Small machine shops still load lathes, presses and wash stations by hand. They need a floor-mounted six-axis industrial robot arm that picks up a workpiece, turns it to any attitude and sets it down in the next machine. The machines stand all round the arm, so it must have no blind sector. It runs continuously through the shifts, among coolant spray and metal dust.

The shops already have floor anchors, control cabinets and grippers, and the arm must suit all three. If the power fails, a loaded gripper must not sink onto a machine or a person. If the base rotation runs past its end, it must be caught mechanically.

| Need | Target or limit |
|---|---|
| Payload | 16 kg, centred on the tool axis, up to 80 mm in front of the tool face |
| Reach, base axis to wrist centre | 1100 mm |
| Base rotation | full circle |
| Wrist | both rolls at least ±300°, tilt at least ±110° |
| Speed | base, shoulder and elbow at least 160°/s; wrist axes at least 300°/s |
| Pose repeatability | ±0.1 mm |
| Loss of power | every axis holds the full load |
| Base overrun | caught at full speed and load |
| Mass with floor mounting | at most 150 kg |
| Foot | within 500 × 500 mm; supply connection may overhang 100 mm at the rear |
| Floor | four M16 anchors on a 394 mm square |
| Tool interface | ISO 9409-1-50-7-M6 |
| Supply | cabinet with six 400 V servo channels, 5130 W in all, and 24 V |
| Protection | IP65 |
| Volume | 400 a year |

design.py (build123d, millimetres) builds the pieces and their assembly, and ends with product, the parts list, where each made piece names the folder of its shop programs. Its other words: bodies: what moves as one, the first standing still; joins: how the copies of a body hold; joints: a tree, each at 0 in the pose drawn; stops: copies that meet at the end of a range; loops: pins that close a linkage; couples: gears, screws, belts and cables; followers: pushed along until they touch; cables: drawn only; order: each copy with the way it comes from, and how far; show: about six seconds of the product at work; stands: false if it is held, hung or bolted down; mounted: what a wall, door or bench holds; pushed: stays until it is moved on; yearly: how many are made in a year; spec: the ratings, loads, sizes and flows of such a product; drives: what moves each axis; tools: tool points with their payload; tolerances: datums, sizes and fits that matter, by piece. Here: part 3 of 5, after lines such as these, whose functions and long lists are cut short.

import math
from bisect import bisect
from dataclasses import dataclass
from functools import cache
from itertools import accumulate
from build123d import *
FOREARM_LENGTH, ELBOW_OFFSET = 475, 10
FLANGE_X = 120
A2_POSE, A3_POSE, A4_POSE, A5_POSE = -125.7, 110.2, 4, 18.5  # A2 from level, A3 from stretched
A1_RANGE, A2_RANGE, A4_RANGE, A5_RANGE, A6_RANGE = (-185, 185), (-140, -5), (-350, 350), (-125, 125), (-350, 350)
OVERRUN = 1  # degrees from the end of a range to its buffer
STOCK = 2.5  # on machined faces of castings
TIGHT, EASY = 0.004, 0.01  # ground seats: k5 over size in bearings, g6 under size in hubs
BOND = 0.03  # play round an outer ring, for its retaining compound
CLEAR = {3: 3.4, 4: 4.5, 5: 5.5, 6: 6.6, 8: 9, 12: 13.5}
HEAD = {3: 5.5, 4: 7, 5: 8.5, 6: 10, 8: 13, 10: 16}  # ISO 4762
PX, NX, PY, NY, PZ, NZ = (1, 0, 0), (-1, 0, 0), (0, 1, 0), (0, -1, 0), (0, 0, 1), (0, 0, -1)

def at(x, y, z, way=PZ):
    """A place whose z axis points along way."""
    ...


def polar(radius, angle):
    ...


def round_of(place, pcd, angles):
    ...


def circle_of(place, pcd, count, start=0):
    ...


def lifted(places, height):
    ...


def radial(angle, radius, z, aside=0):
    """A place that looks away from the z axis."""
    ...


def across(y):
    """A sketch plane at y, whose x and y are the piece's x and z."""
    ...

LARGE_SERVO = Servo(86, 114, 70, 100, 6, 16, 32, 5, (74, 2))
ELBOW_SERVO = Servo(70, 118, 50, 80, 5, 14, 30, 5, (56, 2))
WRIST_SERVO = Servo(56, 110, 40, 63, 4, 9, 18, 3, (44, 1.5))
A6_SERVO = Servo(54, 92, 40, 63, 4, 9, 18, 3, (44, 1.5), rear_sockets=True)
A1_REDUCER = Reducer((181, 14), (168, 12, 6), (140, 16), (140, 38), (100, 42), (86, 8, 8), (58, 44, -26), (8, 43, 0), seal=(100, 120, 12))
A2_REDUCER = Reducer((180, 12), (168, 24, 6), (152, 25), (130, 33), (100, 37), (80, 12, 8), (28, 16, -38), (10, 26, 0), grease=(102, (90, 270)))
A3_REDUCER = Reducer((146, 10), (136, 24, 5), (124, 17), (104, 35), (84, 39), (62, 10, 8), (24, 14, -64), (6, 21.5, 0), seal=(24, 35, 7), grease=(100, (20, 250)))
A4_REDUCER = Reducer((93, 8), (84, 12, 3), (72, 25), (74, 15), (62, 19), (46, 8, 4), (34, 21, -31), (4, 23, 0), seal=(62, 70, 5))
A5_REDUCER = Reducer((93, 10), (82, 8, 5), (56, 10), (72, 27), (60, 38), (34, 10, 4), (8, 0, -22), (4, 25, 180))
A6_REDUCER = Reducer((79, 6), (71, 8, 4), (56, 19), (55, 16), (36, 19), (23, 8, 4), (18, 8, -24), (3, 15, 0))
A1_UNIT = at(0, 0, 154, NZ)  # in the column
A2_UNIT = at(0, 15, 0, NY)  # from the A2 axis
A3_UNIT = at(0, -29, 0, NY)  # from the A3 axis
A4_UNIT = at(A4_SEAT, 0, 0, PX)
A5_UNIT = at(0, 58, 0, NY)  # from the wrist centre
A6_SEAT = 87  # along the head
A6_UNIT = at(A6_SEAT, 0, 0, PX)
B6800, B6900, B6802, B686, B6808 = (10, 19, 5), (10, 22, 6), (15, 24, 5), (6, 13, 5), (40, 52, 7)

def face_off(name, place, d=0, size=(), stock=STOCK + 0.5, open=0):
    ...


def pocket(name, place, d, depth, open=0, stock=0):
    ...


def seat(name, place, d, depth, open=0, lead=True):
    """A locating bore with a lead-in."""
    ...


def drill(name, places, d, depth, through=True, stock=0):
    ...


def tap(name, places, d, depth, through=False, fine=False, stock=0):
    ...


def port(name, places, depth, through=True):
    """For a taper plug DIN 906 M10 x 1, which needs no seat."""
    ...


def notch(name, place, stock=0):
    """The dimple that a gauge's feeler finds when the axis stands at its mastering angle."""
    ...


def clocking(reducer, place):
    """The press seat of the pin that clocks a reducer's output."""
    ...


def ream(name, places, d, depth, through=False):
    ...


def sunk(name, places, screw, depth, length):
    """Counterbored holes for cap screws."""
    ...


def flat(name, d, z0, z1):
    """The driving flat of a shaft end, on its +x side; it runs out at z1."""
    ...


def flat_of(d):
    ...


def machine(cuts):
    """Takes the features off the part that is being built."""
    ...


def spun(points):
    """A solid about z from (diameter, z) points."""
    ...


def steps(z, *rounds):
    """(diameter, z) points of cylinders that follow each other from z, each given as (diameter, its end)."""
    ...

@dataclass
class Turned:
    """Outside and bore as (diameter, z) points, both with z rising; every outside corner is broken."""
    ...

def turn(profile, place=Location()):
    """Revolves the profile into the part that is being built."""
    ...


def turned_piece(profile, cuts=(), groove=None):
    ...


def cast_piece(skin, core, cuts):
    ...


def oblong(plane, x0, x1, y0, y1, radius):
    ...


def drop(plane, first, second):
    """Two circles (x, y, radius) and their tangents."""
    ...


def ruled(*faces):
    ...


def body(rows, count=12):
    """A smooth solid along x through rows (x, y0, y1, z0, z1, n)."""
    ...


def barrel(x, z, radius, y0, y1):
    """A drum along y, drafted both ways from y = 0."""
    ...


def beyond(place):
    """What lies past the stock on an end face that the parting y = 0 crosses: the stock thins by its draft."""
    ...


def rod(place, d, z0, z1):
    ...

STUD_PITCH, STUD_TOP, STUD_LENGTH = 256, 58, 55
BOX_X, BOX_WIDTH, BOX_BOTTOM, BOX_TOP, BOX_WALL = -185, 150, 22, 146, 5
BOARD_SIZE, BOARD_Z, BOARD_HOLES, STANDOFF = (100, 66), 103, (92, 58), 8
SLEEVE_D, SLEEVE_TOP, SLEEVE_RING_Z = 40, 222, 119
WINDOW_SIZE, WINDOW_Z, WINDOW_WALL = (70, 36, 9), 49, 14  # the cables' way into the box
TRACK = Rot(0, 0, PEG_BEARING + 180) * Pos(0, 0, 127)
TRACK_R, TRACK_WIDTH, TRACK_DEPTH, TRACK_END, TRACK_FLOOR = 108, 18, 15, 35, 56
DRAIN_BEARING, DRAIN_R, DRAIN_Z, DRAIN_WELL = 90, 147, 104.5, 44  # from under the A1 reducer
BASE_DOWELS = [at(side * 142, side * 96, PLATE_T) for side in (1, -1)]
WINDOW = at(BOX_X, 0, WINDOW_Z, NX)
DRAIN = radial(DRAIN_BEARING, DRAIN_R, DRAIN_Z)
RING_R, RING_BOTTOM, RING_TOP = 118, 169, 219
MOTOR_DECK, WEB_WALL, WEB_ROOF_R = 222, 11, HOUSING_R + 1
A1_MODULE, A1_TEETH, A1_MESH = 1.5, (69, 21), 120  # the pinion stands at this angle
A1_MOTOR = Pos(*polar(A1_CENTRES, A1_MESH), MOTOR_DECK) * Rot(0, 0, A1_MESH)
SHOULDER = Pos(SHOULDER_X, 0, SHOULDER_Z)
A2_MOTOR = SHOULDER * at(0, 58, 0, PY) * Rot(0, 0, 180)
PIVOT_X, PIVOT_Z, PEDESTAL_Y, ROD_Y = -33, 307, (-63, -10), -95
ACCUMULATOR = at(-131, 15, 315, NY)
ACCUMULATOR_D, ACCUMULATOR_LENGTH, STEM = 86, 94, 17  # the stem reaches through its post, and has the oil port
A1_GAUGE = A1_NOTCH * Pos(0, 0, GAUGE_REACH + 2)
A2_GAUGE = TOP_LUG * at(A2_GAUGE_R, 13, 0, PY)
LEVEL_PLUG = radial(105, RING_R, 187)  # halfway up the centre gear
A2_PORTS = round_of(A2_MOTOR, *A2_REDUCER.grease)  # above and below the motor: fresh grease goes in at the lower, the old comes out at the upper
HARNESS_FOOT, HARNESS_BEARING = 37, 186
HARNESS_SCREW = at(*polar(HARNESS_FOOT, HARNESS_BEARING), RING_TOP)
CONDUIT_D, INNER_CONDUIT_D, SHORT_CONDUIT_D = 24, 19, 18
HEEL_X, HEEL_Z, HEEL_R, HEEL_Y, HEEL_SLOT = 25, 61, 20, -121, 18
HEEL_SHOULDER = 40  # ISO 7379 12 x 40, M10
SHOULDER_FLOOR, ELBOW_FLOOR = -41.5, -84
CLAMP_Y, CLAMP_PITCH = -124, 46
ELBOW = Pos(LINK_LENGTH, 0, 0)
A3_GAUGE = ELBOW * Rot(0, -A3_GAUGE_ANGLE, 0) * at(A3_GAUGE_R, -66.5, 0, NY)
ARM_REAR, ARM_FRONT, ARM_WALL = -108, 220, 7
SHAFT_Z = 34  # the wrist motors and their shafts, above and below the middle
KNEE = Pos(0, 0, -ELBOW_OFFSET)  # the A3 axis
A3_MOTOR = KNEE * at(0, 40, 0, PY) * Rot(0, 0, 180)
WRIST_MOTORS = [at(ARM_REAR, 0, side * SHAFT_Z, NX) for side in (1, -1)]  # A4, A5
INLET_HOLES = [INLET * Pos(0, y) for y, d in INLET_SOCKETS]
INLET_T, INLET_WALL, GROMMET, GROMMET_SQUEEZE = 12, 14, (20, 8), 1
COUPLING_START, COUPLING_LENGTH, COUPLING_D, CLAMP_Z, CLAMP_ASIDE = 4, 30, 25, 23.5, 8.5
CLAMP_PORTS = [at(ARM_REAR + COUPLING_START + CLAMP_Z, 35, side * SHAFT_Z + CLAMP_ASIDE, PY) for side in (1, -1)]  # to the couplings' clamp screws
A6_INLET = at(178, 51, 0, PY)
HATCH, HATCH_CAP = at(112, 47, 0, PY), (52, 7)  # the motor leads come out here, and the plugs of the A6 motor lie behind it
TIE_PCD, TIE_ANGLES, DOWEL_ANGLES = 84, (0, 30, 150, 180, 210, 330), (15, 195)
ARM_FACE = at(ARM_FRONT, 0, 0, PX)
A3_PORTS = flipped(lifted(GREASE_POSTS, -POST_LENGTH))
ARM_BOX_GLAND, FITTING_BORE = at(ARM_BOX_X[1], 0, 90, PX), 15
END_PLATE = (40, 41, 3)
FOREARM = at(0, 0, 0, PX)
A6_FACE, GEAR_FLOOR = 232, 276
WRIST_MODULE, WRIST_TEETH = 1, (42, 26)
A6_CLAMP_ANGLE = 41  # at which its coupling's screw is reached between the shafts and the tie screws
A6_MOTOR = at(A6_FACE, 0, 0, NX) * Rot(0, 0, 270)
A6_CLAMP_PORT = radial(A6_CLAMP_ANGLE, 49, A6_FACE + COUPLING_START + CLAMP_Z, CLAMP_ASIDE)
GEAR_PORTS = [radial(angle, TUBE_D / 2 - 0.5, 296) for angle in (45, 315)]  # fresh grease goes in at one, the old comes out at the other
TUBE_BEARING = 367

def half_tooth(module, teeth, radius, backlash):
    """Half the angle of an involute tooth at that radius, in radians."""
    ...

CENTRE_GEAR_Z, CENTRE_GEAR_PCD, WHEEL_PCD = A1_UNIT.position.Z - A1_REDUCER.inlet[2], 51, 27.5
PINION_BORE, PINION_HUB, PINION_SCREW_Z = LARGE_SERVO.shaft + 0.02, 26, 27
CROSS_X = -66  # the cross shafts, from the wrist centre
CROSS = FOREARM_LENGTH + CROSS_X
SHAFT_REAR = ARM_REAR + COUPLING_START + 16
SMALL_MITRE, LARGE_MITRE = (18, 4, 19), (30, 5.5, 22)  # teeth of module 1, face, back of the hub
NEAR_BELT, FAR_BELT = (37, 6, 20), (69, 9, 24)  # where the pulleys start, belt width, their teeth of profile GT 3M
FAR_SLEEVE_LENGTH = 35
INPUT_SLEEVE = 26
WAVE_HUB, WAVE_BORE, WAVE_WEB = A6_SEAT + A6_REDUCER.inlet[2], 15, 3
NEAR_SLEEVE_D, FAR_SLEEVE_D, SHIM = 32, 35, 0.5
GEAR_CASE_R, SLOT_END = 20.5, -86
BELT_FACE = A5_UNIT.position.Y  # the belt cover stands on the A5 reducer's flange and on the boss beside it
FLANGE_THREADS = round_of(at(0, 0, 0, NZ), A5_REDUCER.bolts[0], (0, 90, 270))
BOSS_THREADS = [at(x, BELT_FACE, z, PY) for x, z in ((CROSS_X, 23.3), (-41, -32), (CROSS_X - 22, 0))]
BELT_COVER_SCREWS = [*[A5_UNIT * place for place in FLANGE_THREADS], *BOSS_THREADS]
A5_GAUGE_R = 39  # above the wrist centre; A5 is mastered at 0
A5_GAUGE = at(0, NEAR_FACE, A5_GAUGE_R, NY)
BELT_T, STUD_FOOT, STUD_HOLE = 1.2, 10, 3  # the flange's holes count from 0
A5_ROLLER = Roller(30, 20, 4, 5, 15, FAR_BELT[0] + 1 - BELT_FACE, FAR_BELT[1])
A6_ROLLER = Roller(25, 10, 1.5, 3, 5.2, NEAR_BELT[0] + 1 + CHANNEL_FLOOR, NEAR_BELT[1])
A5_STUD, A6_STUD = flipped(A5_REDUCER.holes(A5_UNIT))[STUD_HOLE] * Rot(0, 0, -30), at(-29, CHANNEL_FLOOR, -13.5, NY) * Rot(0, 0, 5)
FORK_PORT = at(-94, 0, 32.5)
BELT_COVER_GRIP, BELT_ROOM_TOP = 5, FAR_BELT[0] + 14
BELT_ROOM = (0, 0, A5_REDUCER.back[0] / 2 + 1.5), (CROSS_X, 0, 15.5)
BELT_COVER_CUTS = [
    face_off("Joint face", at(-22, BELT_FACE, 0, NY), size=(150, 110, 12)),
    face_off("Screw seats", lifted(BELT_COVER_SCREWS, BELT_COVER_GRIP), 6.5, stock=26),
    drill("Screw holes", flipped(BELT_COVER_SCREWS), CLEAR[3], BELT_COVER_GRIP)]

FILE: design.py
def belt_room(*levels):
    """Over the pulleys and the roller, through levels of (y, how much larger)."""
    x, y, z = A5_STUD.position
    return [ruled(*[drop(across(y), *[(x, z, radius + grown) for x, z, radius in BELT_ROOM]) for y, grown in levels]),
            at(x, 0, z, PY) * spun([(0, levels[0][0]), *[(A5_ROLLER.d + 2 * (A5_ROLLER.throw + 1.5 + grown), y) for y, grown in levels], (0, levels[-1][0])])]


@cache
def belt_cover_skin():
    low, foot = BELT_FACE - STOCK, BELT_FACE + BELT_COVER_GRIP + 1
    with BuildPart() as skin:
        add(belt_room((low, 4.2), (BELT_ROOM_TOP + 2, 3.2), (BELT_ROOM_TOP + 4, 1.2)))
        for place in BELT_COVER_SCREWS:  # feet
            x, y, z = place.position
            inward = (Vector(max(min(x, 0), CROSS_X), 0) - Vector(x, z)).normalized() * 12
            for root in (inward, Vector(12, 0)) if place is BOSS_THREADS[0] else (inward,):  # one is webbed to the roller's bulge too
                add(ruled(*[drop(across(y), (x, z, radius), (x + root.X, z + root.Y, radius + 1)) for y, radius in ((low, 4.4), (foot, 4.1))]))
    return skin.part


@cache
def belt_cover_core():
    with BuildPart() as core:
        add(belt_room((BELT_FACE - STOCK - 1, 0.4), (BELT_ROOM_TOP, -0.4)))
    return core.part


def make_belt_cover():
    return cast_piece(belt_cover_skin(), belt_cover_core(), BELT_COVER_CUTS)


HUB_R, HUB_SIDE, HEAD_RING_D, HEAD_RING_X = 38, 28, 80, 71
HEAD_ROWS = [(4, -26, 26, -35, 35, 4), (24, -26.5, 26.5, -31.5, 31.5, 3.4), (42, -27, 27, -30.5, 30.5, 3), (57, -30, 30, -32.5, 32.5, 2.4), (HEAD_RING_X + 2, -37.5, 37.5, -38, 38, 2)]
HEAD_FLOOR = 14.5
A5_OUTPUT_SCREWS = lifted(A5_REDUCER.output_holes(A5_UNIT), 5.5)
HEAD_PAD = at(66, -40, 2, NY)
HEAD_PORTS = [at(56, 0, -32, NZ), Rot(0, -135, 0) * at(HUB_R - 0.3, 0, 0, PX)]  # to the A6 reducer; to the mitre gears
HEAD_BUFFER = (16, 6)  # each meets the fork's gear case
HEAD_BUFFER_X, HEAD_BUFFER_Z = polar(-CROSS_X, 180 - A5_RANGE[1] - OVERRUN)
HEAD_BUFFERS = [at(round(HEAD_BUFFER_X), 0, side * (round(HEAD_BUFFER_Z - GEAR_CASE_R, 1) - HEAD_BUFFER[1]), (0, 0, side)) for side in (1, -1)]
TRUNNION_LOCK = Rot(0, -120, 0) * at(22, -23.5, 0, PX)  # where the set screws bear
INPUT_LOCK = at(INPUT_SLEEVE + 8, 0, 0, PX) * radial(60, 16, 0)
HEAD_CUTS = [
    face_off("Near side", at(0, -HUB_SIDE, 0, NY), 90, open=34),
    seat("Trunnion seat", at(0, -HUB_SIDE, 0, NY), 44, HUB_SIDE - SMALL_MITRE[2] + 0.5, open=36),
    pocket("Gear room", at(0, -SMALL_MITRE[2], 0, NY), 42, SMALL_MITRE[2] + HEAD_FLOOR),
    drill("Reducer screws", A5_OUTPUT_SCREWS, CLEAR[4], 5.5),
    face_off("Pad", HEAD_PAD, 20),
    notch("A5 notch", at(0, -HUB_SIDE, A5_GAUGE_R, NY)),
    face_off("Far side", at(0, HUB_SIDE, 0, PY), 80),
    seat("A5 output seat", at(0, HUB_SIDE, 0, PY), A5_REDUCER.output[0], 8),
    clocking(A5_REDUCER, A5_UNIT),
    face_off("Reducer face", A6_UNIT, 90, open=46),
    seat("A6 reducer seat", A6_UNIT, A6_REDUCER.back[0], 21, open=24),
    seat("Sleeve seat", A6_UNIT * Pos(0, 0, -21), 32, A6_SEAT - 20.5 - INPUT_SLEEVE, open=20),
    pocket("Way for the mitre gear", at(INPUT_SLEEVE, 0, 0, PX), 24, 10, open=18),
    tap("A6 reducer threads", A6_REDUCER.holes(A6_UNIT), 4, 11.5),
    *[face_off("Buffer seat", place, HEAD_BUFFER[0] + 0.5, stock=7) for place in HEAD_BUFFERS],
    port("Grease port", HEAD_PORTS[:1], 17)]
HEAD_JIG = [port("Grease port of the gears", HEAD_PORTS[1:], 18), tap("Set screw threads", lifted([TRUNNION_LOCK], 15.5) + lifted([INPUT_LOCK], 17.5), 4, 18.5, through=True, stock=3)]


@cache
def head_skin():
    with BuildPart() as skin:
        add(body(HEAD_ROWS, 8))
        add(barrel(0, 0, HUB_R, -HUB_SIDE - 2, HUB_SIDE + 2))
        add(at(0, 0, 0, PX) * spun([(0, HEAD_RING_X - 5), (HEAD_RING_D - 14, HEAD_RING_X - 5), (HEAD_RING_D, HEAD_RING_X + 1), (HEAD_RING_D, A6_SEAT + 4), (0, A6_SEAT + 4)]))
        add(beyond(A6_UNIT), mode=Mode.SUBTRACT)
        add(HEAD_PAD * ruled(oblong(Plane.XY.offset(-14), -7, 9, -7, 7, 2), oblong(Plane.XY.offset(1.5), -5.5, 8, -5.5, 5.5, 2)))
        add(ruled(*[drop(across(y), (0, HUB_R - 10, radius + 3), (0, A5_GAUGE_R, radius)) for y, radius in ((-HUB_SIDE - 2, 3.6), (0, 4.4), (1, 3))]))  # for the notch
    return skin.part


@cache
def head_core():
    with BuildPart() as core:
        add(rod(at(0, 0, 0, NY), 36, -HEAD_FLOOR + 3, HUB_SIDE + 4))
        add(at(0, 0, 0, PX) * spun([(0, 0), (19, 0), (19, 29), (26, 29), (26, 69), (50, 69), (50, A6_SEAT + 4), (0, A6_SEAT + 4)]))
    return core.part


def make_tilting_head():
    return cast_piece(head_skin(), head_core(), HEAD_CUTS + HEAD_JIG)


COLLAR_X, COLLAR_T, COLLAR_GRIP, COLLAR_FRONT = A6_SEAT + A6_REDUCER.flange[1], 7, 4, 110
A6_SEAL = (42, 52, 4)
A6_OUTPUT = A6_SEAT + A6_REDUCER.output[1]
COLLAR = Turned(steps(COLLAR_X, (79, COLLAR_X + COLLAR_T), (66, COLLAR_FRONT)), steps(COLLAR_X, (A6_REDUCER.front[0], COLLAR_FRONT - 6), (A6_SEAL[1], COLLAR_FRONT - 1.5), (45, COLLAR_FRONT)))
COLLAR_SCREWS = A6_REDUCER.holes(at(0, 0, COLLAR_X + COLLAR_GRIP))
A6_MASTER_PCD, A6_MASTER_ANGLES = 57, (180, 270)  # a pin through the flange's first hole into the collar masters A6 at 0
COLLAR_CUTS = [
    face_off("Screw seats", COLLAR_SCREWS, HEAD[4] + 1.5, stock=COLLAR_FRONT - COLLAR_X - COLLAR_GRIP),
    drill("Screw holes", COLLAR_SCREWS, CLEAR[4], COLLAR_GRIP),
    ream("Mastering hole", round_of(at(0, 0, COLLAR_FRONT), A6_MASTER_PCD, A6_MASTER_ANGLES[:1]), 3, 3.5)]
# ISO 9409-1-50-7-M6: recess 31.5 H7, circle 50, pin 6 H7, rim 63. Tool screws enter 8 at most, the pin 6
TOOL_D, TOOL_PCD, TOOL_RECESS = 63, 50, 6
TOOL_FLANGE = Turned(steps(A6_OUTPUT - 2, (A6_SEAL[0], COLLAR_FRONT + 1), (TOOL_D, FLANGE_X)), steps(A6_OUTPUT - 2, (A6_REDUCER.output[0], A6_OUTPUT), (12, FLANGE_X - TOOL_RECESS), (31.5, FLANGE_X)))
TOOL_FACE = at(0, 0, FLANGE_X)
TOOL_HEADS = lifted(A6_REDUCER.output_holes(at(0, 0, A6_SEAT)), FLANGE_X - TOOL_RECESS - A6_OUTPUT)
TOOL_FLANGE_CUTS = [
    *sunk("Reducer screws", TOOL_HEADS, 4, 4.2, FLANGE_X - TOOL_RECESS - A6_OUTPUT),
    tap("Tool threads", circle_of(TOOL_FACE, TOOL_PCD, 8, 22.5)[1:], 6, 9, through=True),
    ream("Pin hole", round_of(TOOL_FACE, TOOL_PCD, [22.5]), 6, 6),
    ream("Mastering holes", round_of(TOOL_FACE, A6_MASTER_PCD, A6_MASTER_ANGLES), 3, 9, through=True),
    clocking(A6_REDUCER, at(0, 0, A6_SEAT))]


def make_a6_collar():
    return turned_piece(COLLAR, COLLAR_CUTS)


def make_tool_flange():
    return turned_piece(TOOL_FLANGE, TOOL_FLANGE_CUTS)


# ---------------------------------------------------------------- bought parts
# Fasteners, bearings and seals have their standard sizes. Motors, reducers, cylinder, hubs and clamps are ordered to these sizes, and drawn by their outsides
def hexagon(place, flats, z0, z1, mode=Mode.ADD):
    with BuildSketch(Plane(place * Pos(0, 0, z0))) as outline:
        RegularPolygon(flats / 2, 6, major_radius=False)
    extrude(outline.sketch, z1 - z0, mode=mode)


def flat_bore(d, z0, z1):
    """Cuts a bore with a driving flat on +x; its mouths are round."""
    bar = Solid.make_box(2, d, z1 - z0 - 2, Plane((flat_of(d), -d / 2, z0 + 1)))
    add(rod(Location(), d, z0, z1) - bar, mode=Mode.SUBTRACT)


def keyed_bore(servo, z0, z1):
    add([rod(Location(), servo.shaft, z0, z1), Solid.make_box(servo.shaft / 2 + 0.46 * servo.key, servo.key, z1 - z0, Plane((0, -servo.key / 2, z0)))], mode=Mode.SUBTRACT)


@cache
def make_screw(d, length):  # ISO 4762
    with BuildPart() as screw:
        add(spun([(0, -length), (0.78 * d, -length), (d, 0.12 * d - length), (d, 0), (HEAD[d], 0), (HEAD[d], 0.9 * d), (0.9 * HEAD[d], d), (0, d)]))
        hexagon(Location(), {3: 2.5, 4: 3, 5: 4, 6: 5, 8: 6, 10: 8}[d], 0.45 * d, d, Mode.SUBTRACT)
    return screw.part


@cache
def make_set_screw(d, length):  # ISO 4026
    with BuildPart() as screw:
        add(spun([(0, -length), (0.76 * d, -length), (d, 0.12 * d - length), (d, 0), (0, 0)]))
        hexagon(Location(), d / 2, -0.39 * length, 0, Mode.SUBTRACT)
    return screw.part


def make_heel_pin():  # ISO 7379
    with BuildPart() as pin:
        turn(Turned(steps(-HEEL_SHOULDER - 16, (10, -HEEL_SHOULDER), (11.97, 0), (18, 9))))
        hexagon(Location(), 6, 4, 9, Mode.SUBTRACT)
    return pin.part


def make_stud():
    return turned_piece(Turned(steps(-STUD_LENGTH, (12, 0)), edge=1))


def make_nut():  # ISO 4032 M12
    with BuildPart() as nut:
        hexagon(Location(), 18, 0, 10.8)
        add(spun([(12, 0), (18, 0), (21, 1.2), (21, 9.6), (18, 10.8), (12, 10.8)]), mode=Mode.INTERSECT)
    return nut.part


def make_ring(bore, outside, width, edge=0):
    return turned_piece(Turned(steps(0, (outside, width)), steps(0, (bore, width)), edge))


def make_shim(bore, outside):  # DIN 988
    return make_ring(bore, outside - 0.1, SHIM)


def make_dowel(d, length):  # ISO 2338
    return turned_piece(Turned(steps(0, (d, length)), edge=0.08 * d))


def make_diamond_pin(d, length, shank, collar=1):
    """The shank is pressed in, up to the collar or the hole's floor; the head bears on two narrow lands, and is relieved along x."""
    head = [(1.3 * d, shank + collar), (d - 0.04, length)] if collar else [(d - EASY, length)]
    with BuildPart() as pin:
        turn(Turned(steps(0, (d + 0.02, shank), *head), edge=0.06 * d))
        with BuildSketch(Plane.XY.offset(shank + collar)):
            Circle(d)
            Polygon((0.35 * d, 0), (0, 0.65 * d), (-0.35 * d, 0), (0, -0.65 * d), align=None, mode=Mode.SUBTRACT)
        extrude(amount=length - shank, mode=Mode.SUBTRACT)
    return pin.part


def make_key(length):  # DIN 6885 A 3 x 3
    with BuildPart() as key:
        with BuildSketch(Plane.XY.offset(-1.8)):
            SlotOverall(length, 3, rotation=90)
        extrude(amount=3)
    return key.part


@cache
def make_inner_ring(size):
    return make_ring(size[0], size[0] + 0.32 * (size[1] - size[0]), size[2])


@cache
def make_outer_ring(size):
    return turned_piece(Turned(steps(0, (size[1], size[2])), steps(0, (size[0] + 0.32 * (size[1] - size[0]) + 0.4, size[2])), 0.3))


def make_o_ring(bore, cord):
    with BuildPart() as ring:
        Torus((bore + cord) / 2, cord / 2)
    return ring.part


def make_shaft_seal(d, outside, width):
    h = outside - d
    return turned_piece(Turned([(outside, 0), (outside, width)], [(d + 0.3 * h, 0), (d, 0.7 * width), (d + 0.25 * h, width), (d + 0.4 * h, width), (d + 0.45 * h, 0.3 * width),
                                                                  (d + 0.72 * h, 0.3 * width), (d + 0.76 * h, width)], 0))


@cache
def make_servo_case(servo):
    half, notch, cap = servo.side / 2, HEAD[servo.screw] / 2 + 1.5, servo.length - 0.14 * servo.side
    seam, sockets = cap - 0.2 * servo.side, list(zip(servo.sockets(), (15, 12)))
    with BuildPart() as case:
        with BuildSketch():
            Rectangle(servo.side, servo.side)
            Circle(servo.pcd / 2 + notch - 0.6, mode=Mode.INTERSECT)
        extrude(amount=servo.flange)
        for z0, z1, inset in ((servo.flange, seam - 0.8, 0), (seam - 0.8, seam, 0.4), (seam, cap, 0), (cap, servo.length, 0.04 * servo.side)):
            with BuildSketch(Plane.XY.offset(z0)):
                Rectangle(2 * (half - inset), 2 * (half - inset))
                with PolarLocations(servo.pcd / 2 + 10 - 2 * inset, 4, start_angle=45):
                    SlotCenterToCenter(20, 2 * notch + 2 * inset, mode=Mode.SUBTRACT)
                with PolarLocations(servo.pcd / 2 + 10, 4, start_angle=45):
                    Rectangle(20, 60, mode=Mode.SUBTRACT)
            extrude(amount=z1 - z0)
        add(rod(Location(), servo.pilot, -2.5, 0))
        for mouth, d in sockets:
            add(rod(mouth, d, -12 if servo.rear_sockets else -28, 0))
            if not servo.rear_sockets:
                add(rod(mouth * at(0, 0, -21, NX), d - 2, 0, 15))
        bore, cord = servo.ring
        add([rod(Location(), servo.shaft + 0.6, -3, cap), spun([(bore - 0.4 * cord, 0), (bore + 2.4 * cord, 0), (bore + 2.4 * cord, 0.8 * cord), (bore - 0.4 * cord, 0.8 * cord)]),
             *[rod(hole, CLEAR[servo.screw], 0, servo.flange) for hole in servo.holes(Location())], *[rod(mouth, d - 4, -5, 0) for mouth, d in sockets],
             *[rod(radial(angle, half, (seam + cap) / 2), 5, -2, 0) for angle in (90, 180, 270)]], mode=Mode.SUBTRACT)
    return case.part


@cache
def make_servo_rotor(servo):
    with BuildPart() as rotor:
        turn(Turned(steps(-servo.reach, (servo.shaft, servo.length - 0.14 * servo.side - 0.5))))
        with BuildSketch(Plane.YZ):
            with Locations((0, -servo.reach / 2 - 2)):
                SlotOverall(servo.reach - 7, servo.key, rotation=90)
        extrude(amount=servo.shaft / 2 + 0.4 * servo.key)
    return rotor.part


def pilot_ring(reducer):
    """Bore, cord and height of the O-ring on a reducer's pilot."""
    d, z = (reducer.front[0], reducer.flange[1] + 4) if reducer is A5_REDUCER else (reducer.back[0], -6)
    return d - 3, 2, z


def make_reducer_case(reducer):
    bore, cord, z = pilot_ring(reducer)
    with BuildPart() as case:
        turn(Turned(steps(-reducer.back[1], (reducer.back[0], 0), reducer.flange, reducer.front), steps(-reducer.back[1], (max(reducer.inlet[0], 12) + 1, 2), (reducer.output[0] + 1, reducer.front[1]))))
        add([spun([(bore, z - 0.7 * cord), (bore + 5, z - 0.7 * cord), (bore + 5, z + 0.7 * cord), (bore, z + 0.7 * cord)]),
             *[rod(hole, CLEAR[reducer.bolts[2]], 0, reducer.flange[1]) for hole in reducer.holes(Location())],
             *[rod(hole, 3, -8, 0) for hole in FLANGE_THREADS if reducer is A5_REDUCER]], mode=Mode.SUBTRACT)
        if reducer.seal:
            add(rod(reducer.seal_seat(Location()), reducer.seal[1], 0, reducer.seal[2]), mode=Mode.SUBTRACT)
        for angle in reducer.grease[1]:  # from the back into the gear room
            start, end = Vector(reducer.grease[0] / 2, 0, -reducer.back[1]), Vector(reducer.output[0] / 2 - 4, 0, 2)
            add(rod(Rot(0, 0, angle) * Location(Plane(start, x_dir=PY, z_dir=end - start)), 5, -3, (end - start).length + 2), mode=Mode.SUBTRACT)
        if reducer is A4_REDUCER:  # cut-outs for the heads of the tie screws
            with BuildSketch():
                with Locations([Rot(0, 0, angle) * Pos(TIE_PCD / 2 + 5, 0) for angle in TIE_ANGLES]):
                    SlotCenterToCenter(10, HEAD[5] + 1)
            extrude(amount=reducer.flange[1], mode=Mode.SUBTRACT)
    return case.part


def make_reducer_output(reducer):
    top, way, d = reducer.output[1], reducer.inlet[1] if reducer.inlet[1] > 20 else 0, reducer.output_bolts[2]
    with BuildPart() as output:
        turn(Turned(steps(2.5, reducer.output)))
        add([rod(Location(), max(reducer.inlet[0], 12) + 1, 0, 10.5), *([rod(Location(), way, 0, top)] if way else []),
             *[rod(hole, d, -2 * d, 0) for hole in reducer.output_holes(Location())], rod(reducer.dowel_hole(Location()), reducer.dowel[0], -reducer.dowel[0] - 0.5, 0)], mode=Mode.SUBTRACT)
        if reducer is A1_REDUCER:  # the oil drains through it
            add(rod(Pos(*polar(DRAIN_WELL, -DRAIN_BEARING)), 5, 0, top), mode=Mode.SUBTRACT)
    return output.part


def input_holes(reducer):
    """The threads for the wheel on a hollow input."""
    pcd, d = (CENTRE_GEAR_PCD, 4) if reducer is A1_REDUCER else (WHEEL_PCD, 3)
    return circle_of(at(0, 0, reducer.inlet[2], NZ), pcd, 6), d


def make_reducer_input(reducer, servo=None, grip=None):
    """The input gear of a cycloidal reducer has no bearing of its own: it sits on the motor's shaft, and goes in with it."""
    d, bore, low = reducer.inlet
    shoulder = -reducer.back[1] - 1
    with BuildPart() as shaft:
        if d in reducer.seal[:1]:  # its teeth pass through the seal, and a cone leads the lip onto the ground shank
            turn(Turned([*steps(low, (d, -6)), *steps(0, (d - 4, 10))]))
        else:
            turn(Turned(steps(low, (d, 10)) if bore else steps(low, (d, shoulder), (12, 10))))
        if servo:
            keyed_bore(servo, low, low + servo.reach - 2)
            add(grip.hole(), mode=Mode.SUBTRACT)
        elif bore > 20:
            holes, thread = input_holes(reducer)
            add([rod(Location(), bore, low, 10), *[rod(hole, thread, -2 * thread, 0) for hole in holes]], mode=Mode.SUBTRACT)
        elif bore:
            flat_bore(bore, low, low + WAVE_BORE)
            add([rod(Location(), CLEAR[3], low, 10), rod(Location(), HEAD[3] + 0.5, low + WAVE_BORE + WAVE_WEB, 10)], mode=Mode.SUBTRACT)
        else:
            machine([flat("Pulley flat", d, shoulder - 0.5, low)])
    return shaft.part


@dataclass(frozen=True)
class Grip:
    """A set screw in a hub: the hub's radius, the radius that the tip bears on, its place along the axis."""
    d: int
    length: float
    hub: float
    shaft: float
    z: float
    way: tuple = PX

    def place(self, radius):
        return at(radius * self.way[0], 0, self.z, self.way)

    def hole(self):
        return rod(self.place(0), self.d, 0, self.hub + 1)

    def screw(self):
        return self.place(self.shaft + self.length)


def pulley_d(teeth):
    return round(3 * teeth / math.pi - 0.76, 2)


COUPLING_GRIP = Grip(4, 5, COUPLING_D / 2, WRIST_SERVO.shaft / 2, 7, NX)
COUPLING_SCREW = at(3, CLAMP_ASIDE, CLAMP_Z, PX)
A2_INPUT_GRIP, A3_INPUT_GRIP = [Grip(4, 5, reducer.inlet[0] / 2, reducer.inlet[1] / 2, reducer.inlet[2] + 8, NX) for reducer in (A2_REDUCER, A3_REDUCER)]
PINION_GRIP = Grip(4, 5, PINION_HUB / 2, LARGE_SERVO.shaft / 2, PINION_SCREW_Z, NX)
SMALL_MITRE_GRIP, LARGE_MITRE_GRIP, TUBE_MITRE_GRIP = Grip(3, 3, 6, flat_of(6), 15), Grip(3, 3, 6.25, flat_of(8), 19.25), Grip(4, 4, 11, flat_of(15), 31)
NEAR_GRIP, FAR_GRIP = [Grip(3, 4, pulley_d(teeth) / 2, flat_of(8), width / 2 + 1) for start, width, teeth in (NEAR_BELT, FAR_BELT)]


def make_coupling(bore, disc=False):
    """It carries the shaft's end. One half is keyed to the motor; the other is slit, and clamps the round shaft at any angle.
    A steel disc between the halves lets a long shaft float endwise: 40 K in the arm move it by 0.16, which loads the bearings with 10 N."""
    middle, r = SHAFT_REAR - ARM_REAR - COUPLING_START, COUPLING_D / 2
    with BuildPart() as coupling:
        turn(Turned(steps(0, (COUPLING_D, COUPLING_LENGTH))))
        keyed_bore(WRIST_SERVO, 0, WRIST_SERVO.reach - COUPLING_START + 0.5)
        add([spun([(0, middle - 0.5), (bore, middle - 0.5), (bore, COUPLING_LENGTH - 1.5), (bore + 3, COUPLING_LENGTH), (0, COUPLING_LENGTH)]), COUPLING_GRIP.hole(),
             Solid.make_box(1, r, COUPLING_LENGTH, Plane((-1, 0, middle))), Solid.make_box(COUPLING_D, r, 1, Plane((-r, 0, middle))),
             COUPLING_SCREW * spun([(0, -r - 2), *steps(-r - 2, (4, -3.5), (CLEAR[4], 0), (HEAD[4] + 0.5, r)), (0, r)])], mode=Mode.SUBTRACT)
        if disc:  # two bolts hold it to each half
            pack = at(0, 0, COUPLING_LENGTH / 2)
            add(rod(pack, COUPLING_D + 1, -2, 2), mode=Mode.SUBTRACT)
            add([pack * spun([(12, -0.25), (COUPLING_D - 1, -0.25), (COUPLING_D - 1, 0.25), (12, 0.25)]),
                 *[rod(bolt, 4.5, *sorted((0, 2 * side))) for side in (1, -1) for bolt in circle_of(pack, 18, 2, 45 * side)]])
    return coupling.part


@cache
def make_mitre_gear(size, bore, grip):
    """Straight teeth of module 1; the apex is the origin."""
    teeth, face, back = size
    r, cone, slant = teeth / 2, teeth / 2 * math.sqrt(2), math.sqrt(0.5)
    toe, on_tube = 1 - face / cone, grip is TUBE_MITRE_GRIP
    back = CROSS - TUBE_BEARING - 5 if on_tube else back
    hub = [*steps(r + 1.5, (2 * grip.hub, back - on_tube), *[(17.5, back)] * on_tube), (0, back)]
    flank = []
    for height in (-1.25, -0.6, 0, 0.6, 1.2):
        angle = math.pi / (2 * cone) - half_tooth(1, 2 * cone, cone + height, 0.14)
        flank.append(((cone + height) * math.sin(angle), (cone + height) * math.cos(angle) - cone))
    outline = [Vector(r + slant * h, side * w, r - slant * h) for side, points in ((1, flank), (-1, flank[::-1])) for w, h in points]
    gap = Solid.make_loft([Wire.make_polygon([p * k for p in outline]) for k in (toe - 0.08, 1.08)], ruled=True)
    with BuildPart() as gear:
        add(spun([(0, toe * (r + 1.5)), (2 * toe * (r - 1.5), toe * (r + 1.5)), (2 * toe * (r + slant), toe * (r - slant)), (2 * (r + slant), r - slant), (2 * (r - 1.5), r + 1.5), *hub]))
        add([Rot(0, 0, (k + 0.5) * 360 / teeth) * gap for k in range(teeth)], mode=Mode.SUBTRACT)
        if on_tube:
            add(spun([(0, 0), (B686[1] + BOND, 0), (B686[1] + BOND, 24.5), (11, 24.5), (11, 26), (0, 26)]), mode=Mode.SUBTRACT)
        flat_bore(bore, 25 if on_tube else toe * r, back)
        add(grip.hole(), mode=Mode.SUBTRACT)
    return gear.part


def make_pulley(width, teeth, grip, flanged):
    with BuildPart() as pulley:
        with BuildSketch():
            Circle(pulley_d(teeth) / 2)
            with PolarLocations(pulley_d(teeth) / 2 - 0.35, teeth):
                Circle(0.95, mode=Mode.SUBTRACT)
        extrude(amount=width + 2)
        if flanged:
            add([rod(Location(), round(pulley_d(teeth) + 4), z, z + 0.7) for z in (0, width + 1.3)])
        flat_bore(8, 0, width + 2)
        add(grip.hole(), mode=Mode.SUBTRACT)
    return pulley.part


def make_belt(width, teeth, roller, d):  # drawn without its teeth
    """Round the pulleys at the origin and on the cross shaft; the roller presses one run in."""
    left, right = Vector(CROSS_X, 0), Vector(0, 0)
    reach = pulley_d(teeth) / 2 + BELT_T + d / 2
    out = [(roller - pulley).normalized().rotate(Axis.Z, side * math.degrees(math.acos(reach / (roller - pulley).length))) for pulley, side in ((left, -1), (right, 1))]
    with BuildPart() as belt:
        with BuildSketch():
            for r, mode in ((pulley_d(teeth) / 2 + BELT_T, Mode.ADD), (pulley_d(teeth) / 2, Mode.SUBTRACT)):
                with BuildLine():
                    Line(right + (0, r), left + (0, r))
                    ThreePointArc(left + (0, r), left - (r, 0), left + out[0] * r)
                    Line(left + out[0] * r, roller - out[0] * (reach - r))
                    ThreePointArc(*[roller - way.normalized() * (reach - r) for way in (out[0], out[0] + out[1], out[1])])
                    Line(roller - out[1] * (reach - r), right + out[1] * r)
                    ThreePointArc(right + out[1] * r, right + (r, 0), right + (0, r))
                make_face(mode=mode)
        extrude(amount=width)
    return belt.part


def make_roller_stud(roller):
    """It is turned by its hexagon, and locked by the screw through it."""
    top, journal = roller.height + roller.width + 0.2, Pos(roller.throw, 0)
    with BuildPart() as stud:
        add([rod(Location(), STUD_FOOT, 0, roller.height - 0.2), rod(journal, roller.bore - 0.05, roller.height - 0.2, top)])
        hexagon(journal, roller.bore + 1, top, top + 1.5)
        add([rod(Location(), CLEAR[roller.screw], 0, top), rod(Location(), HEAD[roller.screw] + 0.3, roller.grip, top + 2)], mode=Mode.SUBTRACT)
    return stud.part


BLOCK = (68, 63, 60)  # length, height and width of the cylinder's head
BARREL_X, PISTON_D, ROD_D, ROD_LENGTH = (-70, 70), 20, 12, 163  # the piston has room for 8 degrees beyond either buffer
TRUNNION_LENGTH = PEDESTAL_Y[1] - PEDESTAL_Y[0]
FILL_VALVE = at(4, -28, -40, NY)
BALL_R, BALL_WIDTH = 11, 16


def make_cylinder_barrel():
    side = BLOCK[2] / 2
    groove = side + 2.1 + TRUNNION_LENGTH
    with BuildPart() as cylinder:
        with BuildSketch(across(side)) as head:
            Rectangle(*BLOCK[:2])
            chamfer(head.vertices(), 12)
        extrude(amount=BLOCK[2])
        chamfer(cylinder.edges().filter_by(Axis.Y, reverse=True), 2)
        turn(Turned(steps(BARREL_X[0], (28, BARREL_X[1])), edge=2), at(0, 0, 0, PX))
        turn(Turned(steps(side, (28, side + 1.8), (19.97, groove), (19, groove + 1.3), (19.97, groove + 4)), edge=0.1), at(0, 0, 0, PY))  # trunnion
        add([rod(at(0, 0, 0, NY), 30, 0, side + 2), rod(at(21, 0, 20, NY), 8, 0, side + 1.5)])
        hexagon(at(21, 0, 20, NY), 4, side - 2, side + 2, Mode.SUBTRACT)  # bleed screw
        add([rod(at(4, -20, 0, NZ), 12, 0, 44), rod(FILL_VALVE, 19, -16, 0), rod(at(0, -20, -40, PX), 8, 0, 74), rod(at(0, -20, -40, PX), 14, 52, 76), rod(at(58, -20, -40, (0, 1, 2)), 8, 0, 34)])  # pipe
        add([rod(at(0, 0, 0, PX), PISTON_D, BARREL_X[0] + 4, BARREL_X[1] - 16), rod(at(0, 0, 0, PX), ROD_D + 0.06, 0, BARREL_X[1]), rod(at(0, 0, 0, NY), 12, side - 10, side + 2),
             rod(FILL_VALVE, 10, -9, 0)], mode=Mode.SUBTRACT)
    return cylinder.part


def make_cylinder_rod():
    with BuildPart() as piston:
        add(at(0, 0, 0, NX) * spun([(0, 13), (ROD_D, 13), (ROD_D, ROD_LENGTH - 10), (PISTON_D - 0.06, ROD_LENGTH - 10), (PISTON_D - 0.06, ROD_LENGTH), (0, ROD_LENGTH)]))
        turn(Turned(steps(-6.5, (32, 6.5)), edge=0.4), at(0, 0, 0, PY))
        Sphere(BALL_R + 0.04, rotation=(90, 0, 0), mode=Mode.SUBTRACT)
    return piston.part


def make_eye_ball():
    with BuildPart() as ball:
        Sphere(BALL_R)
        add(spun([(12, -BALL_WIDTH / 2), (30, -BALL_WIDTH / 2), (30, BALL_WIDTH / 2), (12, BALL_WIDTH / 2)]), mode=Mode.INTERSECT)
    return ball.part


def make_relief_elbow():
    with BuildPart() as elbow:
        turn(Turned(steps(-9, (12, 0), (19, 2), (16, 46))))
        hexagon(Location(), 19, 2, 22)
        add(rod(at(0, 0, 12, NX), 13, 0, 20))
        hexagon(at(0, 0, 12, NX), 17, 16, 30)
    return elbow.part


def make_swivel():
    with BuildPart() as swivel:
        add(spun([(0, -9), (12, -9), (12, 0), (24, 0), (24, 3), (17, 4), (17, 19), (13, 21), (0, 21)]))
        tail = at(0, 0, 13, NX)
        add(rod(tail, 15, 0, 76))
        for flats, z0, z1 in ((17, 14, 34), (21, 38, 56), (21, 60, 78)):
            hexagon(tail, flats, z0, z1)
    return swivel.part


def make_accumulator():
    with BuildPart() as accumulator:
        with BuildSketch(Plane.XZ) as half:
            Polygon((0, 11 - STEM), (6, 11 - STEM), (6, -STEM), (10, -STEM), (10, 0), (19, 0), (19, 6), (ACCUMULATOR_D / 2, 6), (ACCUMULATOR_D / 2, ACCUMULATOR_LENGTH), (0, ACCUMULATOR_LENGTH), align=None)
            fillet(half.vertices().group_by(Axis.X)[-1], 4)
        revolve(axis=Axis.Z)
    return accumulator.part


def make_circlip():  # DIN 471 20 x 1.2
    with BuildPart() as clip:
        with BuildSketch():
            with Locations((0, 0.5)):
                Circle(11.6)
            with Locations((0, -9.5)):
                Rectangle(11.6, 7.6)
            Circle(13.5, mode=Mode.INTERSECT)
            Circle(9.5, mode=Mode.SUBTRACT)
            Rectangle(3.6, 20, align=(Align.CENTER, Align.MAX), mode=Mode.SUBTRACT)
            with Locations((-3.8, -10.9), (3.8, -10.9)):
                Circle(1, mode=Mode.SUBTRACT)
        extrude(amount=1.2)
    return clip.part


def make_link_clamp():  # the clamps open to take the conduit; drawn shut in one piece
    with BuildPart() as clamp:
        with BuildSketch():
            SlotCenterToCenter(CLAMP_PITCH, 15, rotation=90)
        extrude(amount=8)
        add([rod(at(0, 0, 14, PX), CONDUIT_D + 9, -9, 9), rod(at(0, -14, 23, PX), 7, -9, 9)])  # ring and hinge
        split(bisect_by=Plane.XY)
        add([rod(at(0, 0, 14, PX), CONDUIT_D + 0.2, -10, 10), *[rod(at(0, side * CLAMP_PITCH / 2, 0), CLEAR[5], 0, 8) for side in (1, -1)]], mode=Mode.SUBTRACT)
    return clamp.part


COLUMN_EYE, INNER_EYE = (0, 34, 27), (0, 20, 20)  # from the clamp's screw


def make_foot_clamp(d, eye, screw):
    with BuildPart() as clamp:
        extrude(oblong(Plane.XY, -8, 8, -9, eye[1] - 2, 3), 5)
        extrude(oblong(Plane.YZ.offset(-8), eye[1] - 14, eye[1] - 2, 0, eye[2] - 3, 2), 16, dir=PX)
        add(rod(at(*eye, PX), d + 8, -8, 8))
        add([rod(at(*eye, PX), d + 0.2, -9, 9), rod(Location(), CLEAR[screw], 0, 5)], mode=Mode.SUBTRACT)
    return clamp.part


# Each motor has a power lead (0) and a signal lead (1). Those of A3 to A6 run in two bundles of four, and every lead has a hole of its own in entries, clamp and grommets
LEAD_D = {"A1": (7, 5), "A2": (7, 5), "A3": (6, 5), "A4": (5, 5), "A5": (5, 5), "A6": (4.5, 4.5)}
BUNDLE_ANGLES, BUNDLE_R, LAID_R = {"A3": -135, "A4": -45, "A5": 45, "A6": 135}, 4.6, 4  # a lead's place round the bundle's middle: at a hole, and where it lies free
HARNESS_CLAMP = (46, SLEEVE_TOP + 2, SLEEVE_TOP + 14)  # diameter, bottom, top
WINDOW_WAYS = {name: [at(BOX_X - 2, y, z, NX) * Rot(0, 0, 180) for y, z in spots]  # each of these places looks back along its lead or bundle
               for name, spots in (("A1", ((-5, 58), (-4, 40))), ("A2", ((-15, 58), (4, 40))), ("bundle", ((-24, 46), (20, 43))))}
CLAMP_WAYS = {name: [at(x, y, HARNESS_CLAMP[1], NZ) for x, y in spots] for name, spots in (("A1", ((-3, 11), (4, 2))), ("A2", ((6, 10), (12, 2))), ("bundle", ((-8, -2), (5, -8))))}
GROMMET_WAYS = {"bundle": lifted(INLET_HOLES, GROMMET_SQUEEZE)}
ARM_LEADS = {(axis, kind): (9 * k - 13.5, (9, -1)[kind]) for k, axis in enumerate(BUNDLE_ANGLES) for kind in (0, 1)}  # x and z in the hatch


def lead_hole(ways, axis, kind):
    return ways["bundle"][kind] * Pos(*polar(BUNDLE_R, BUNDLE_ANGLES[axis])) if axis in BUNDLE_ANGLES else ways[axis][kind]


def lead_holes(ways, depth):
    return [rod(lead_hole(ways, axis, kind), d, -depth, 0) for axis, pair in LEAD_D.items() for kind, d in enumerate(pair)]


# The leads go through conduits and flange before their plugs are fitted. Both cable entries, the grommets and the harness clamp open to take them; drawn shut
def make_cable_entry():
    width, height, corner = WINDOW_SIZE
    with BuildPart() as entry:
        with BuildSketch():
            RectangleRounded(width + 5, height + 5, corner + 2.5)
        extrude(amount=2)
        add([WINDOW.inverse() * hole for hole in lead_holes(WINDOW_WAYS, 2)], mode=Mode.SUBTRACT)
        with BuildSketch():
            RectangleRounded(width, height, corner)
            RectangleRounded(width - 5, height - 5, corner - 2.5, mode=Mode.SUBTRACT)
        extrude(amount=-8)
    return entry.part


def make_grommet(kind):
    with BuildPart() as grommet:
        turn(Turned(steps(-GROMMET[1] - GROMMET_SQUEEZE, (GROMMET[0], 0)), edge=0))
        for axis, angle in BUNDLE_ANGLES.items():
            with Locations(polar(BUNDLE_R, angle)):
                Hole(LEAD_D[axis][kind] / 2)
    return grommet.part


def make_arm_cable_entry():
    with BuildPart() as entry:
        turn(Turned(steps(-HATCH_CAP[1], (HATCH_CAP[0], 0))))
        for (axis, kind), (x, z) in ARM_LEADS.items():
            with Locations((x, -z)):
                Hole(LEAD_D[axis][kind] / 2)
    return entry.part


def make_harness_clamp():
    d, bottom, top = HARNESS_CLAMP
    with BuildPart() as clamp:
        add(rod(Location(), d, bottom, top))
        for z, end in ((top, HARNESS_FOOT - 7), (RING_TOP + 5, HARNESS_FOOT + 7)):
            add(Rot(0, 0, HARNESS_BEARING) * Solid.extrude(oblong(Plane.XY.offset(RING_TOP), d / 2 - 2, end, -7, 7, 2), (0, 0, z - RING_TOP)))
        add([rod(HARNESS_SCREW, CLEAR[6], 0, 5), *lead_holes(CLAMP_WAYS, top - bottom)], mode=Mode.SUBTRACT)
    return clamp.part


def make_fitting(thread, length, flats, d, height, bore, rim=5):
    """A gland, socket or plug: thread below z = 0, hexagon and round body above it."""
    with BuildPart() as fitting:
        turn(Turned(steps(-length, (thread, 0), (d, height))))
        hexagon(Location(), flats, 0, rim)
        if bore:
            add(rod(Location(), bore, -length, height), mode=Mode.SUBTRACT)
    return fitting.part


def make_fitting_cap():
    return turned_piece(Turned(steps(0, (25, 16)), steps(0, (20, 10), (SHORT_CONDUIT_D + 0.2, 16)), 1))

def make_lock_nut(thread, flats):
    with BuildPart() as nut:
        hexagon(Location(), flats, 0, 3)
        Hole(thread / 2)
    return nut.part


def make_plug(length):  # M10 x 1
    with BuildPart() as plug:
        turn(Turned(steps(-length, (10, 0), (14, 3))))
        hexagon(Location(), 5, -2, 3, Mode.SUBTRACT)
    return plug.part


def make_taper_plug():  # DIN 906 M10 x 1; drawn without its taper
    with BuildPart() as plug:
        turn(Turned(steps(-8, (10, 0))))
        hexagon(Location(), 5, -4, 0, Mode.SUBTRACT)
    return plug.part


def make_gauge(reach):
    """A spring holds its feeler back; the mastering probe pushes it onto the next link, and finds the notch there."""
    with BuildPart() as gauge:
        turn(Turned([(0.6, -reach), *steps(1 - reach, (2.5, 3 - reach), (4.8, -6), (6, 0), (8, 4))], edge=0.2))
        hexagon(Location(), 4, 1.5, 4, Mode.SUBTRACT)
    return gauge.part


def make_buffer(thread, length, d, height):
    with BuildPart() as buffer:
        turn(Turned(steps(-length, (thread, 0), (d, height)), edge=1))
        if thread > 8:
            hexagon(Location(), 8, height - 6, height, Mode.SUBTRACT)
    return buffer.part


def make_buffer_disc(d, height):
    return turned_piece(Turned(steps(0, (d, height))))


def make_standoff():
    with BuildPart() as standoff:
        hexagon(Location(), 5.5, -STANDOFF, 0)
        add(rod(Location(), 3, -STANDOFF - 6, -STANDOFF))
        Hole(1.5, 6)
    return standoff.part


def make_ring_terminal():
    with BuildPart() as terminal:
        extrude(drop(Plane.XY, (0, 0, 5), (0, -12, 2.5)), 1)
        add(rod(at(0, -8, 2.5, NY), 4.6, 0, 7))
        Hole(2.65)
    return terminal.part


# ---------------------------------------------------------------- the pose
LINK = SHOULDER * Rot(0, A2_POSE, 0)
ARM = LINK * ELBOW * Rot(0, A3_POSE, 0) * KNEE.inverse()
ROLL = ARM * Rot(A4_POSE, 0, 0)
WRIST = ROLL * Pos(FOREARM_LENGTH, 0, 0)
TILT = WRIST * Rot(0, A5_POSE, 0)
ARM_AXIS, ROLL_AXIS, TOOL_AXIS = ARM * FOREARM, ROLL * FOREARM, TILT * FOREARM
CENTRE = Pos(0, 0, CENTRE_GEAR_Z) * Rot(0, 0, A1_MESH)
PINION_PHASE = (180 - A4_POSE * WRIST_TEETH[0]) / WRIST_TEETH[1]
A4_SHAFT, A5_SHAFT = [ARM_AXIS * Pos(0, side * SHAFT_Z) * Rot(0, 0, PINION_PHASE) for side in (1, -1)]
FAR_CROSS = WRIST * at(CROSS_X, 0, 0, PY) * Rot(0, 0, 180 / LARGE_MITRE[0])
NEAR_CROSS = WRIST * at(CROSS_X, 0, 0, NY) * Rot(0, 0, 180 / SMALL_MITRE[0])
IDLER = TILT * at(0, 0, 0, NY) * Rot(0, 0, 180 / SMALL_MITRE[0])
APEX = ROLL * at(CROSS, 0, 0, NX)
ROD_EYE = (LINK * Pos(HEEL_X, ROD_Y, HEEL_Z)).position
CYLINDER = Pos(PIVOT_X, ROD_Y, PIVOT_Z) * Rot(0, -math.degrees(math.atan2(ROD_EYE.Z - PIVOT_Z, ROD_EYE.X - PIVOT_X)), 0)
ROD_OUT = (ROD_EYE - CYLINDER.position).length
SWIVEL = CYLINDER * at(0, -BLOCK[2] / 2 - 2, 0, NY)
PEDESTAL = at(PIVOT_X, PEDESTAL_Y[0], PIVOT_Z, PY)
MOTORS = {"A1": (LARGE_SERVO, A1_MOTOR), "A2": (LARGE_SERVO, A2_MOTOR), "A3": (ELBOW_SERVO, ARM * A3_MOTOR),
          "A4": (WRIST_SERVO, ARM * WRIST_MOTORS[0]), "A5": (WRIST_SERVO, ARM * WRIST_MOTORS[1]), "A6": (A6_SERVO, ARM * A6_MOTOR)}
REDUCERS = {"A1": (A1_REDUCER, A1_UNIT), "A2": (A2_REDUCER, SHOULDER * A2_UNIT), "A3": (A3_REDUCER, ARM * KNEE * A3_UNIT),
            "A4": (A4_REDUCER, ARM * A4_UNIT), "A5": (A5_REDUCER, WRIST * A5_UNIT), "A6": (A6_REDUCER, TILT * A6_UNIT)}
SMALL_BEARINGS = [place * Pos(0, 0, start + z) for place, start, length in ((NEAR_CROSS, SMALL_MITRE[2], 16), (FAR_CROSS, LARGE_MITRE[2], FAR_SLEEVE_LENGTH), (IDLER, SMALL_MITRE[2], 16), (TOOL_AXIS, INPUT_SLEEVE, 16))
                  for z in (0, length - B6800[2])]
GAUGES = [A1_GAUGE, A2_GAUGE, LINK * A3_GAUGE, WRIST * A5_GAUGE]
PORTS = [DRAIN, LEVEL_PLUG, *[ARM * place for place in CLAMP_PORTS], *[ARM_AXIS * place for place in (*GEAR_PORTS, A6_CLAMP_PORT)], WRIST * FORK_PORT, *[TILT * place for place in HEAD_PORTS],
         *A2_PORTS, *[ARM * place for place in A3_PORTS]]
OUTPUTS = {"A1": A1_UNIT, "A2": LINK * A2_UNIT, "A3": LINK * ELBOW * A3_UNIT, "A4": ROLL * A4_UNIT, "A5": TILT * A5_UNIT, "A6": TILT * A6_UNIT}
INPUTS = [REDUCERS[axis][1] * Rot(0, 0, 180) for axis in ("A2", "A3")]
SLIDER = TRACK * Pos(0, 0, -TRACK_DEPTH)
ECCENTRICS = [WRIST * A5_STUD, WRIST * A6_STUD]
ROLLERS = [stud * Pos(roller.throw, 0, roller.height) for stud, roller in zip(ECCENTRICS, (A5_ROLLER, A6_ROLLER))]
BELTS = [WRIST * at(0, FAR_BELT[0] + 1, 0, PY), WRIST * at(0, -NEAR_BELT[0] - 1, 0, NY)]
RELIEF_ELBOW = ACCUMULATOR * at(0, 0, -STEM, NZ)
SHOULDER_HUB, ELBOW_HUB = LINK * at(0, SHOULDER_FLOOR, 0, NY), LINK * ELBOW * at(0, ELBOW_FLOOR, 0, NY)
PINION = A1_MOTOR * Pos(0, 0, CENTRE_GEAR_Z - MOTOR_DECK)
COUPLINGS = [*[ARM_AXIS * Pos(0, side * SHAFT_Z, ARM_REAR + COUPLING_START) for side in (1, -1)], ARM_AXIS * Pos(0, 0, A6_FACE + COUPLING_START) * Rot(0, 0, A6_CLAMP_ANGLE)]
SMALL_MITRES = [APEX, NEAR_CROSS, IDLER, TOOL_AXIS]
A5_PULLEYS, A6_PULLEYS = lifted([FAR_CROSS, WRIST * at(0, 0, 0, PY)], FAR_BELT[0]), lifted([NEAR_CROSS, IDLER], NEAR_BELT[0])  # plain, flanged
BASE_PINS = lifted(BASE_DOWELS, -15)
BASE_PIN_LINE = math.degrees(math.atan2(BASE_PINS[0].position.Y, BASE_PINS[0].position.X))
FOREARM_PINS = lifted(round_of(ARM * ARM_FACE, TIE_PCD, DOWEL_ANGLES), -7)
CONDUIT_ENDS = [ARM * ARM_BOX_GLAND * Pos(0, 0, END_PLATE[2]), ARM * A6_INLET]


def on(frame, places, height=0):
    return [frame * place * Pos(0, 0, height) for place in places]


def motor_screws(axis):
    servo, place = MOTORS[axis]
    return lifted(servo.holes(place), servo.flange)


def case_screws(axis):
    reducer, place = REDUCERS[axis]
    return lifted(reducer.holes(place), reducer.flange[1])


def motor_ring(axis):
    servo, place = MOTORS[axis]
    return place * Pos(0, 0, 0.4 * servo.ring[1]) * make_o_ring(*servo.ring)


def reducer_dowel(axis):
    reducer = REDUCERS[axis][0]
    d, distance, angle = reducer.dowel
    return reducer.dowel_hole(OUTPUTS[axis]) * Rot(0, 0, angle) * at(0, 0, d, NZ) * make_diamond_pin(d, 2 * d, d, collar=0)  # the pilot centres, the pin only clocks


def belt(number, size, roller):
    return BELTS[number] * make_belt(*size[1:], Vector(*tuple((BELTS[number].inverse() * ROLLERS[number]).position)[:2]), roller.d)


def reducer_seal(axis):
    reducer, place = REDUCERS[axis]
    return reducer.seal_seat(place) * make_shaft_seal(*reducer.seal)


def reducer_ring(axis):
    reducer, place = REDUCERS[axis]
    return place * Pos(0, 0, pilot_ring(reducer)[2]) * make_o_ring(*pilot_ring(reducer)[:2])
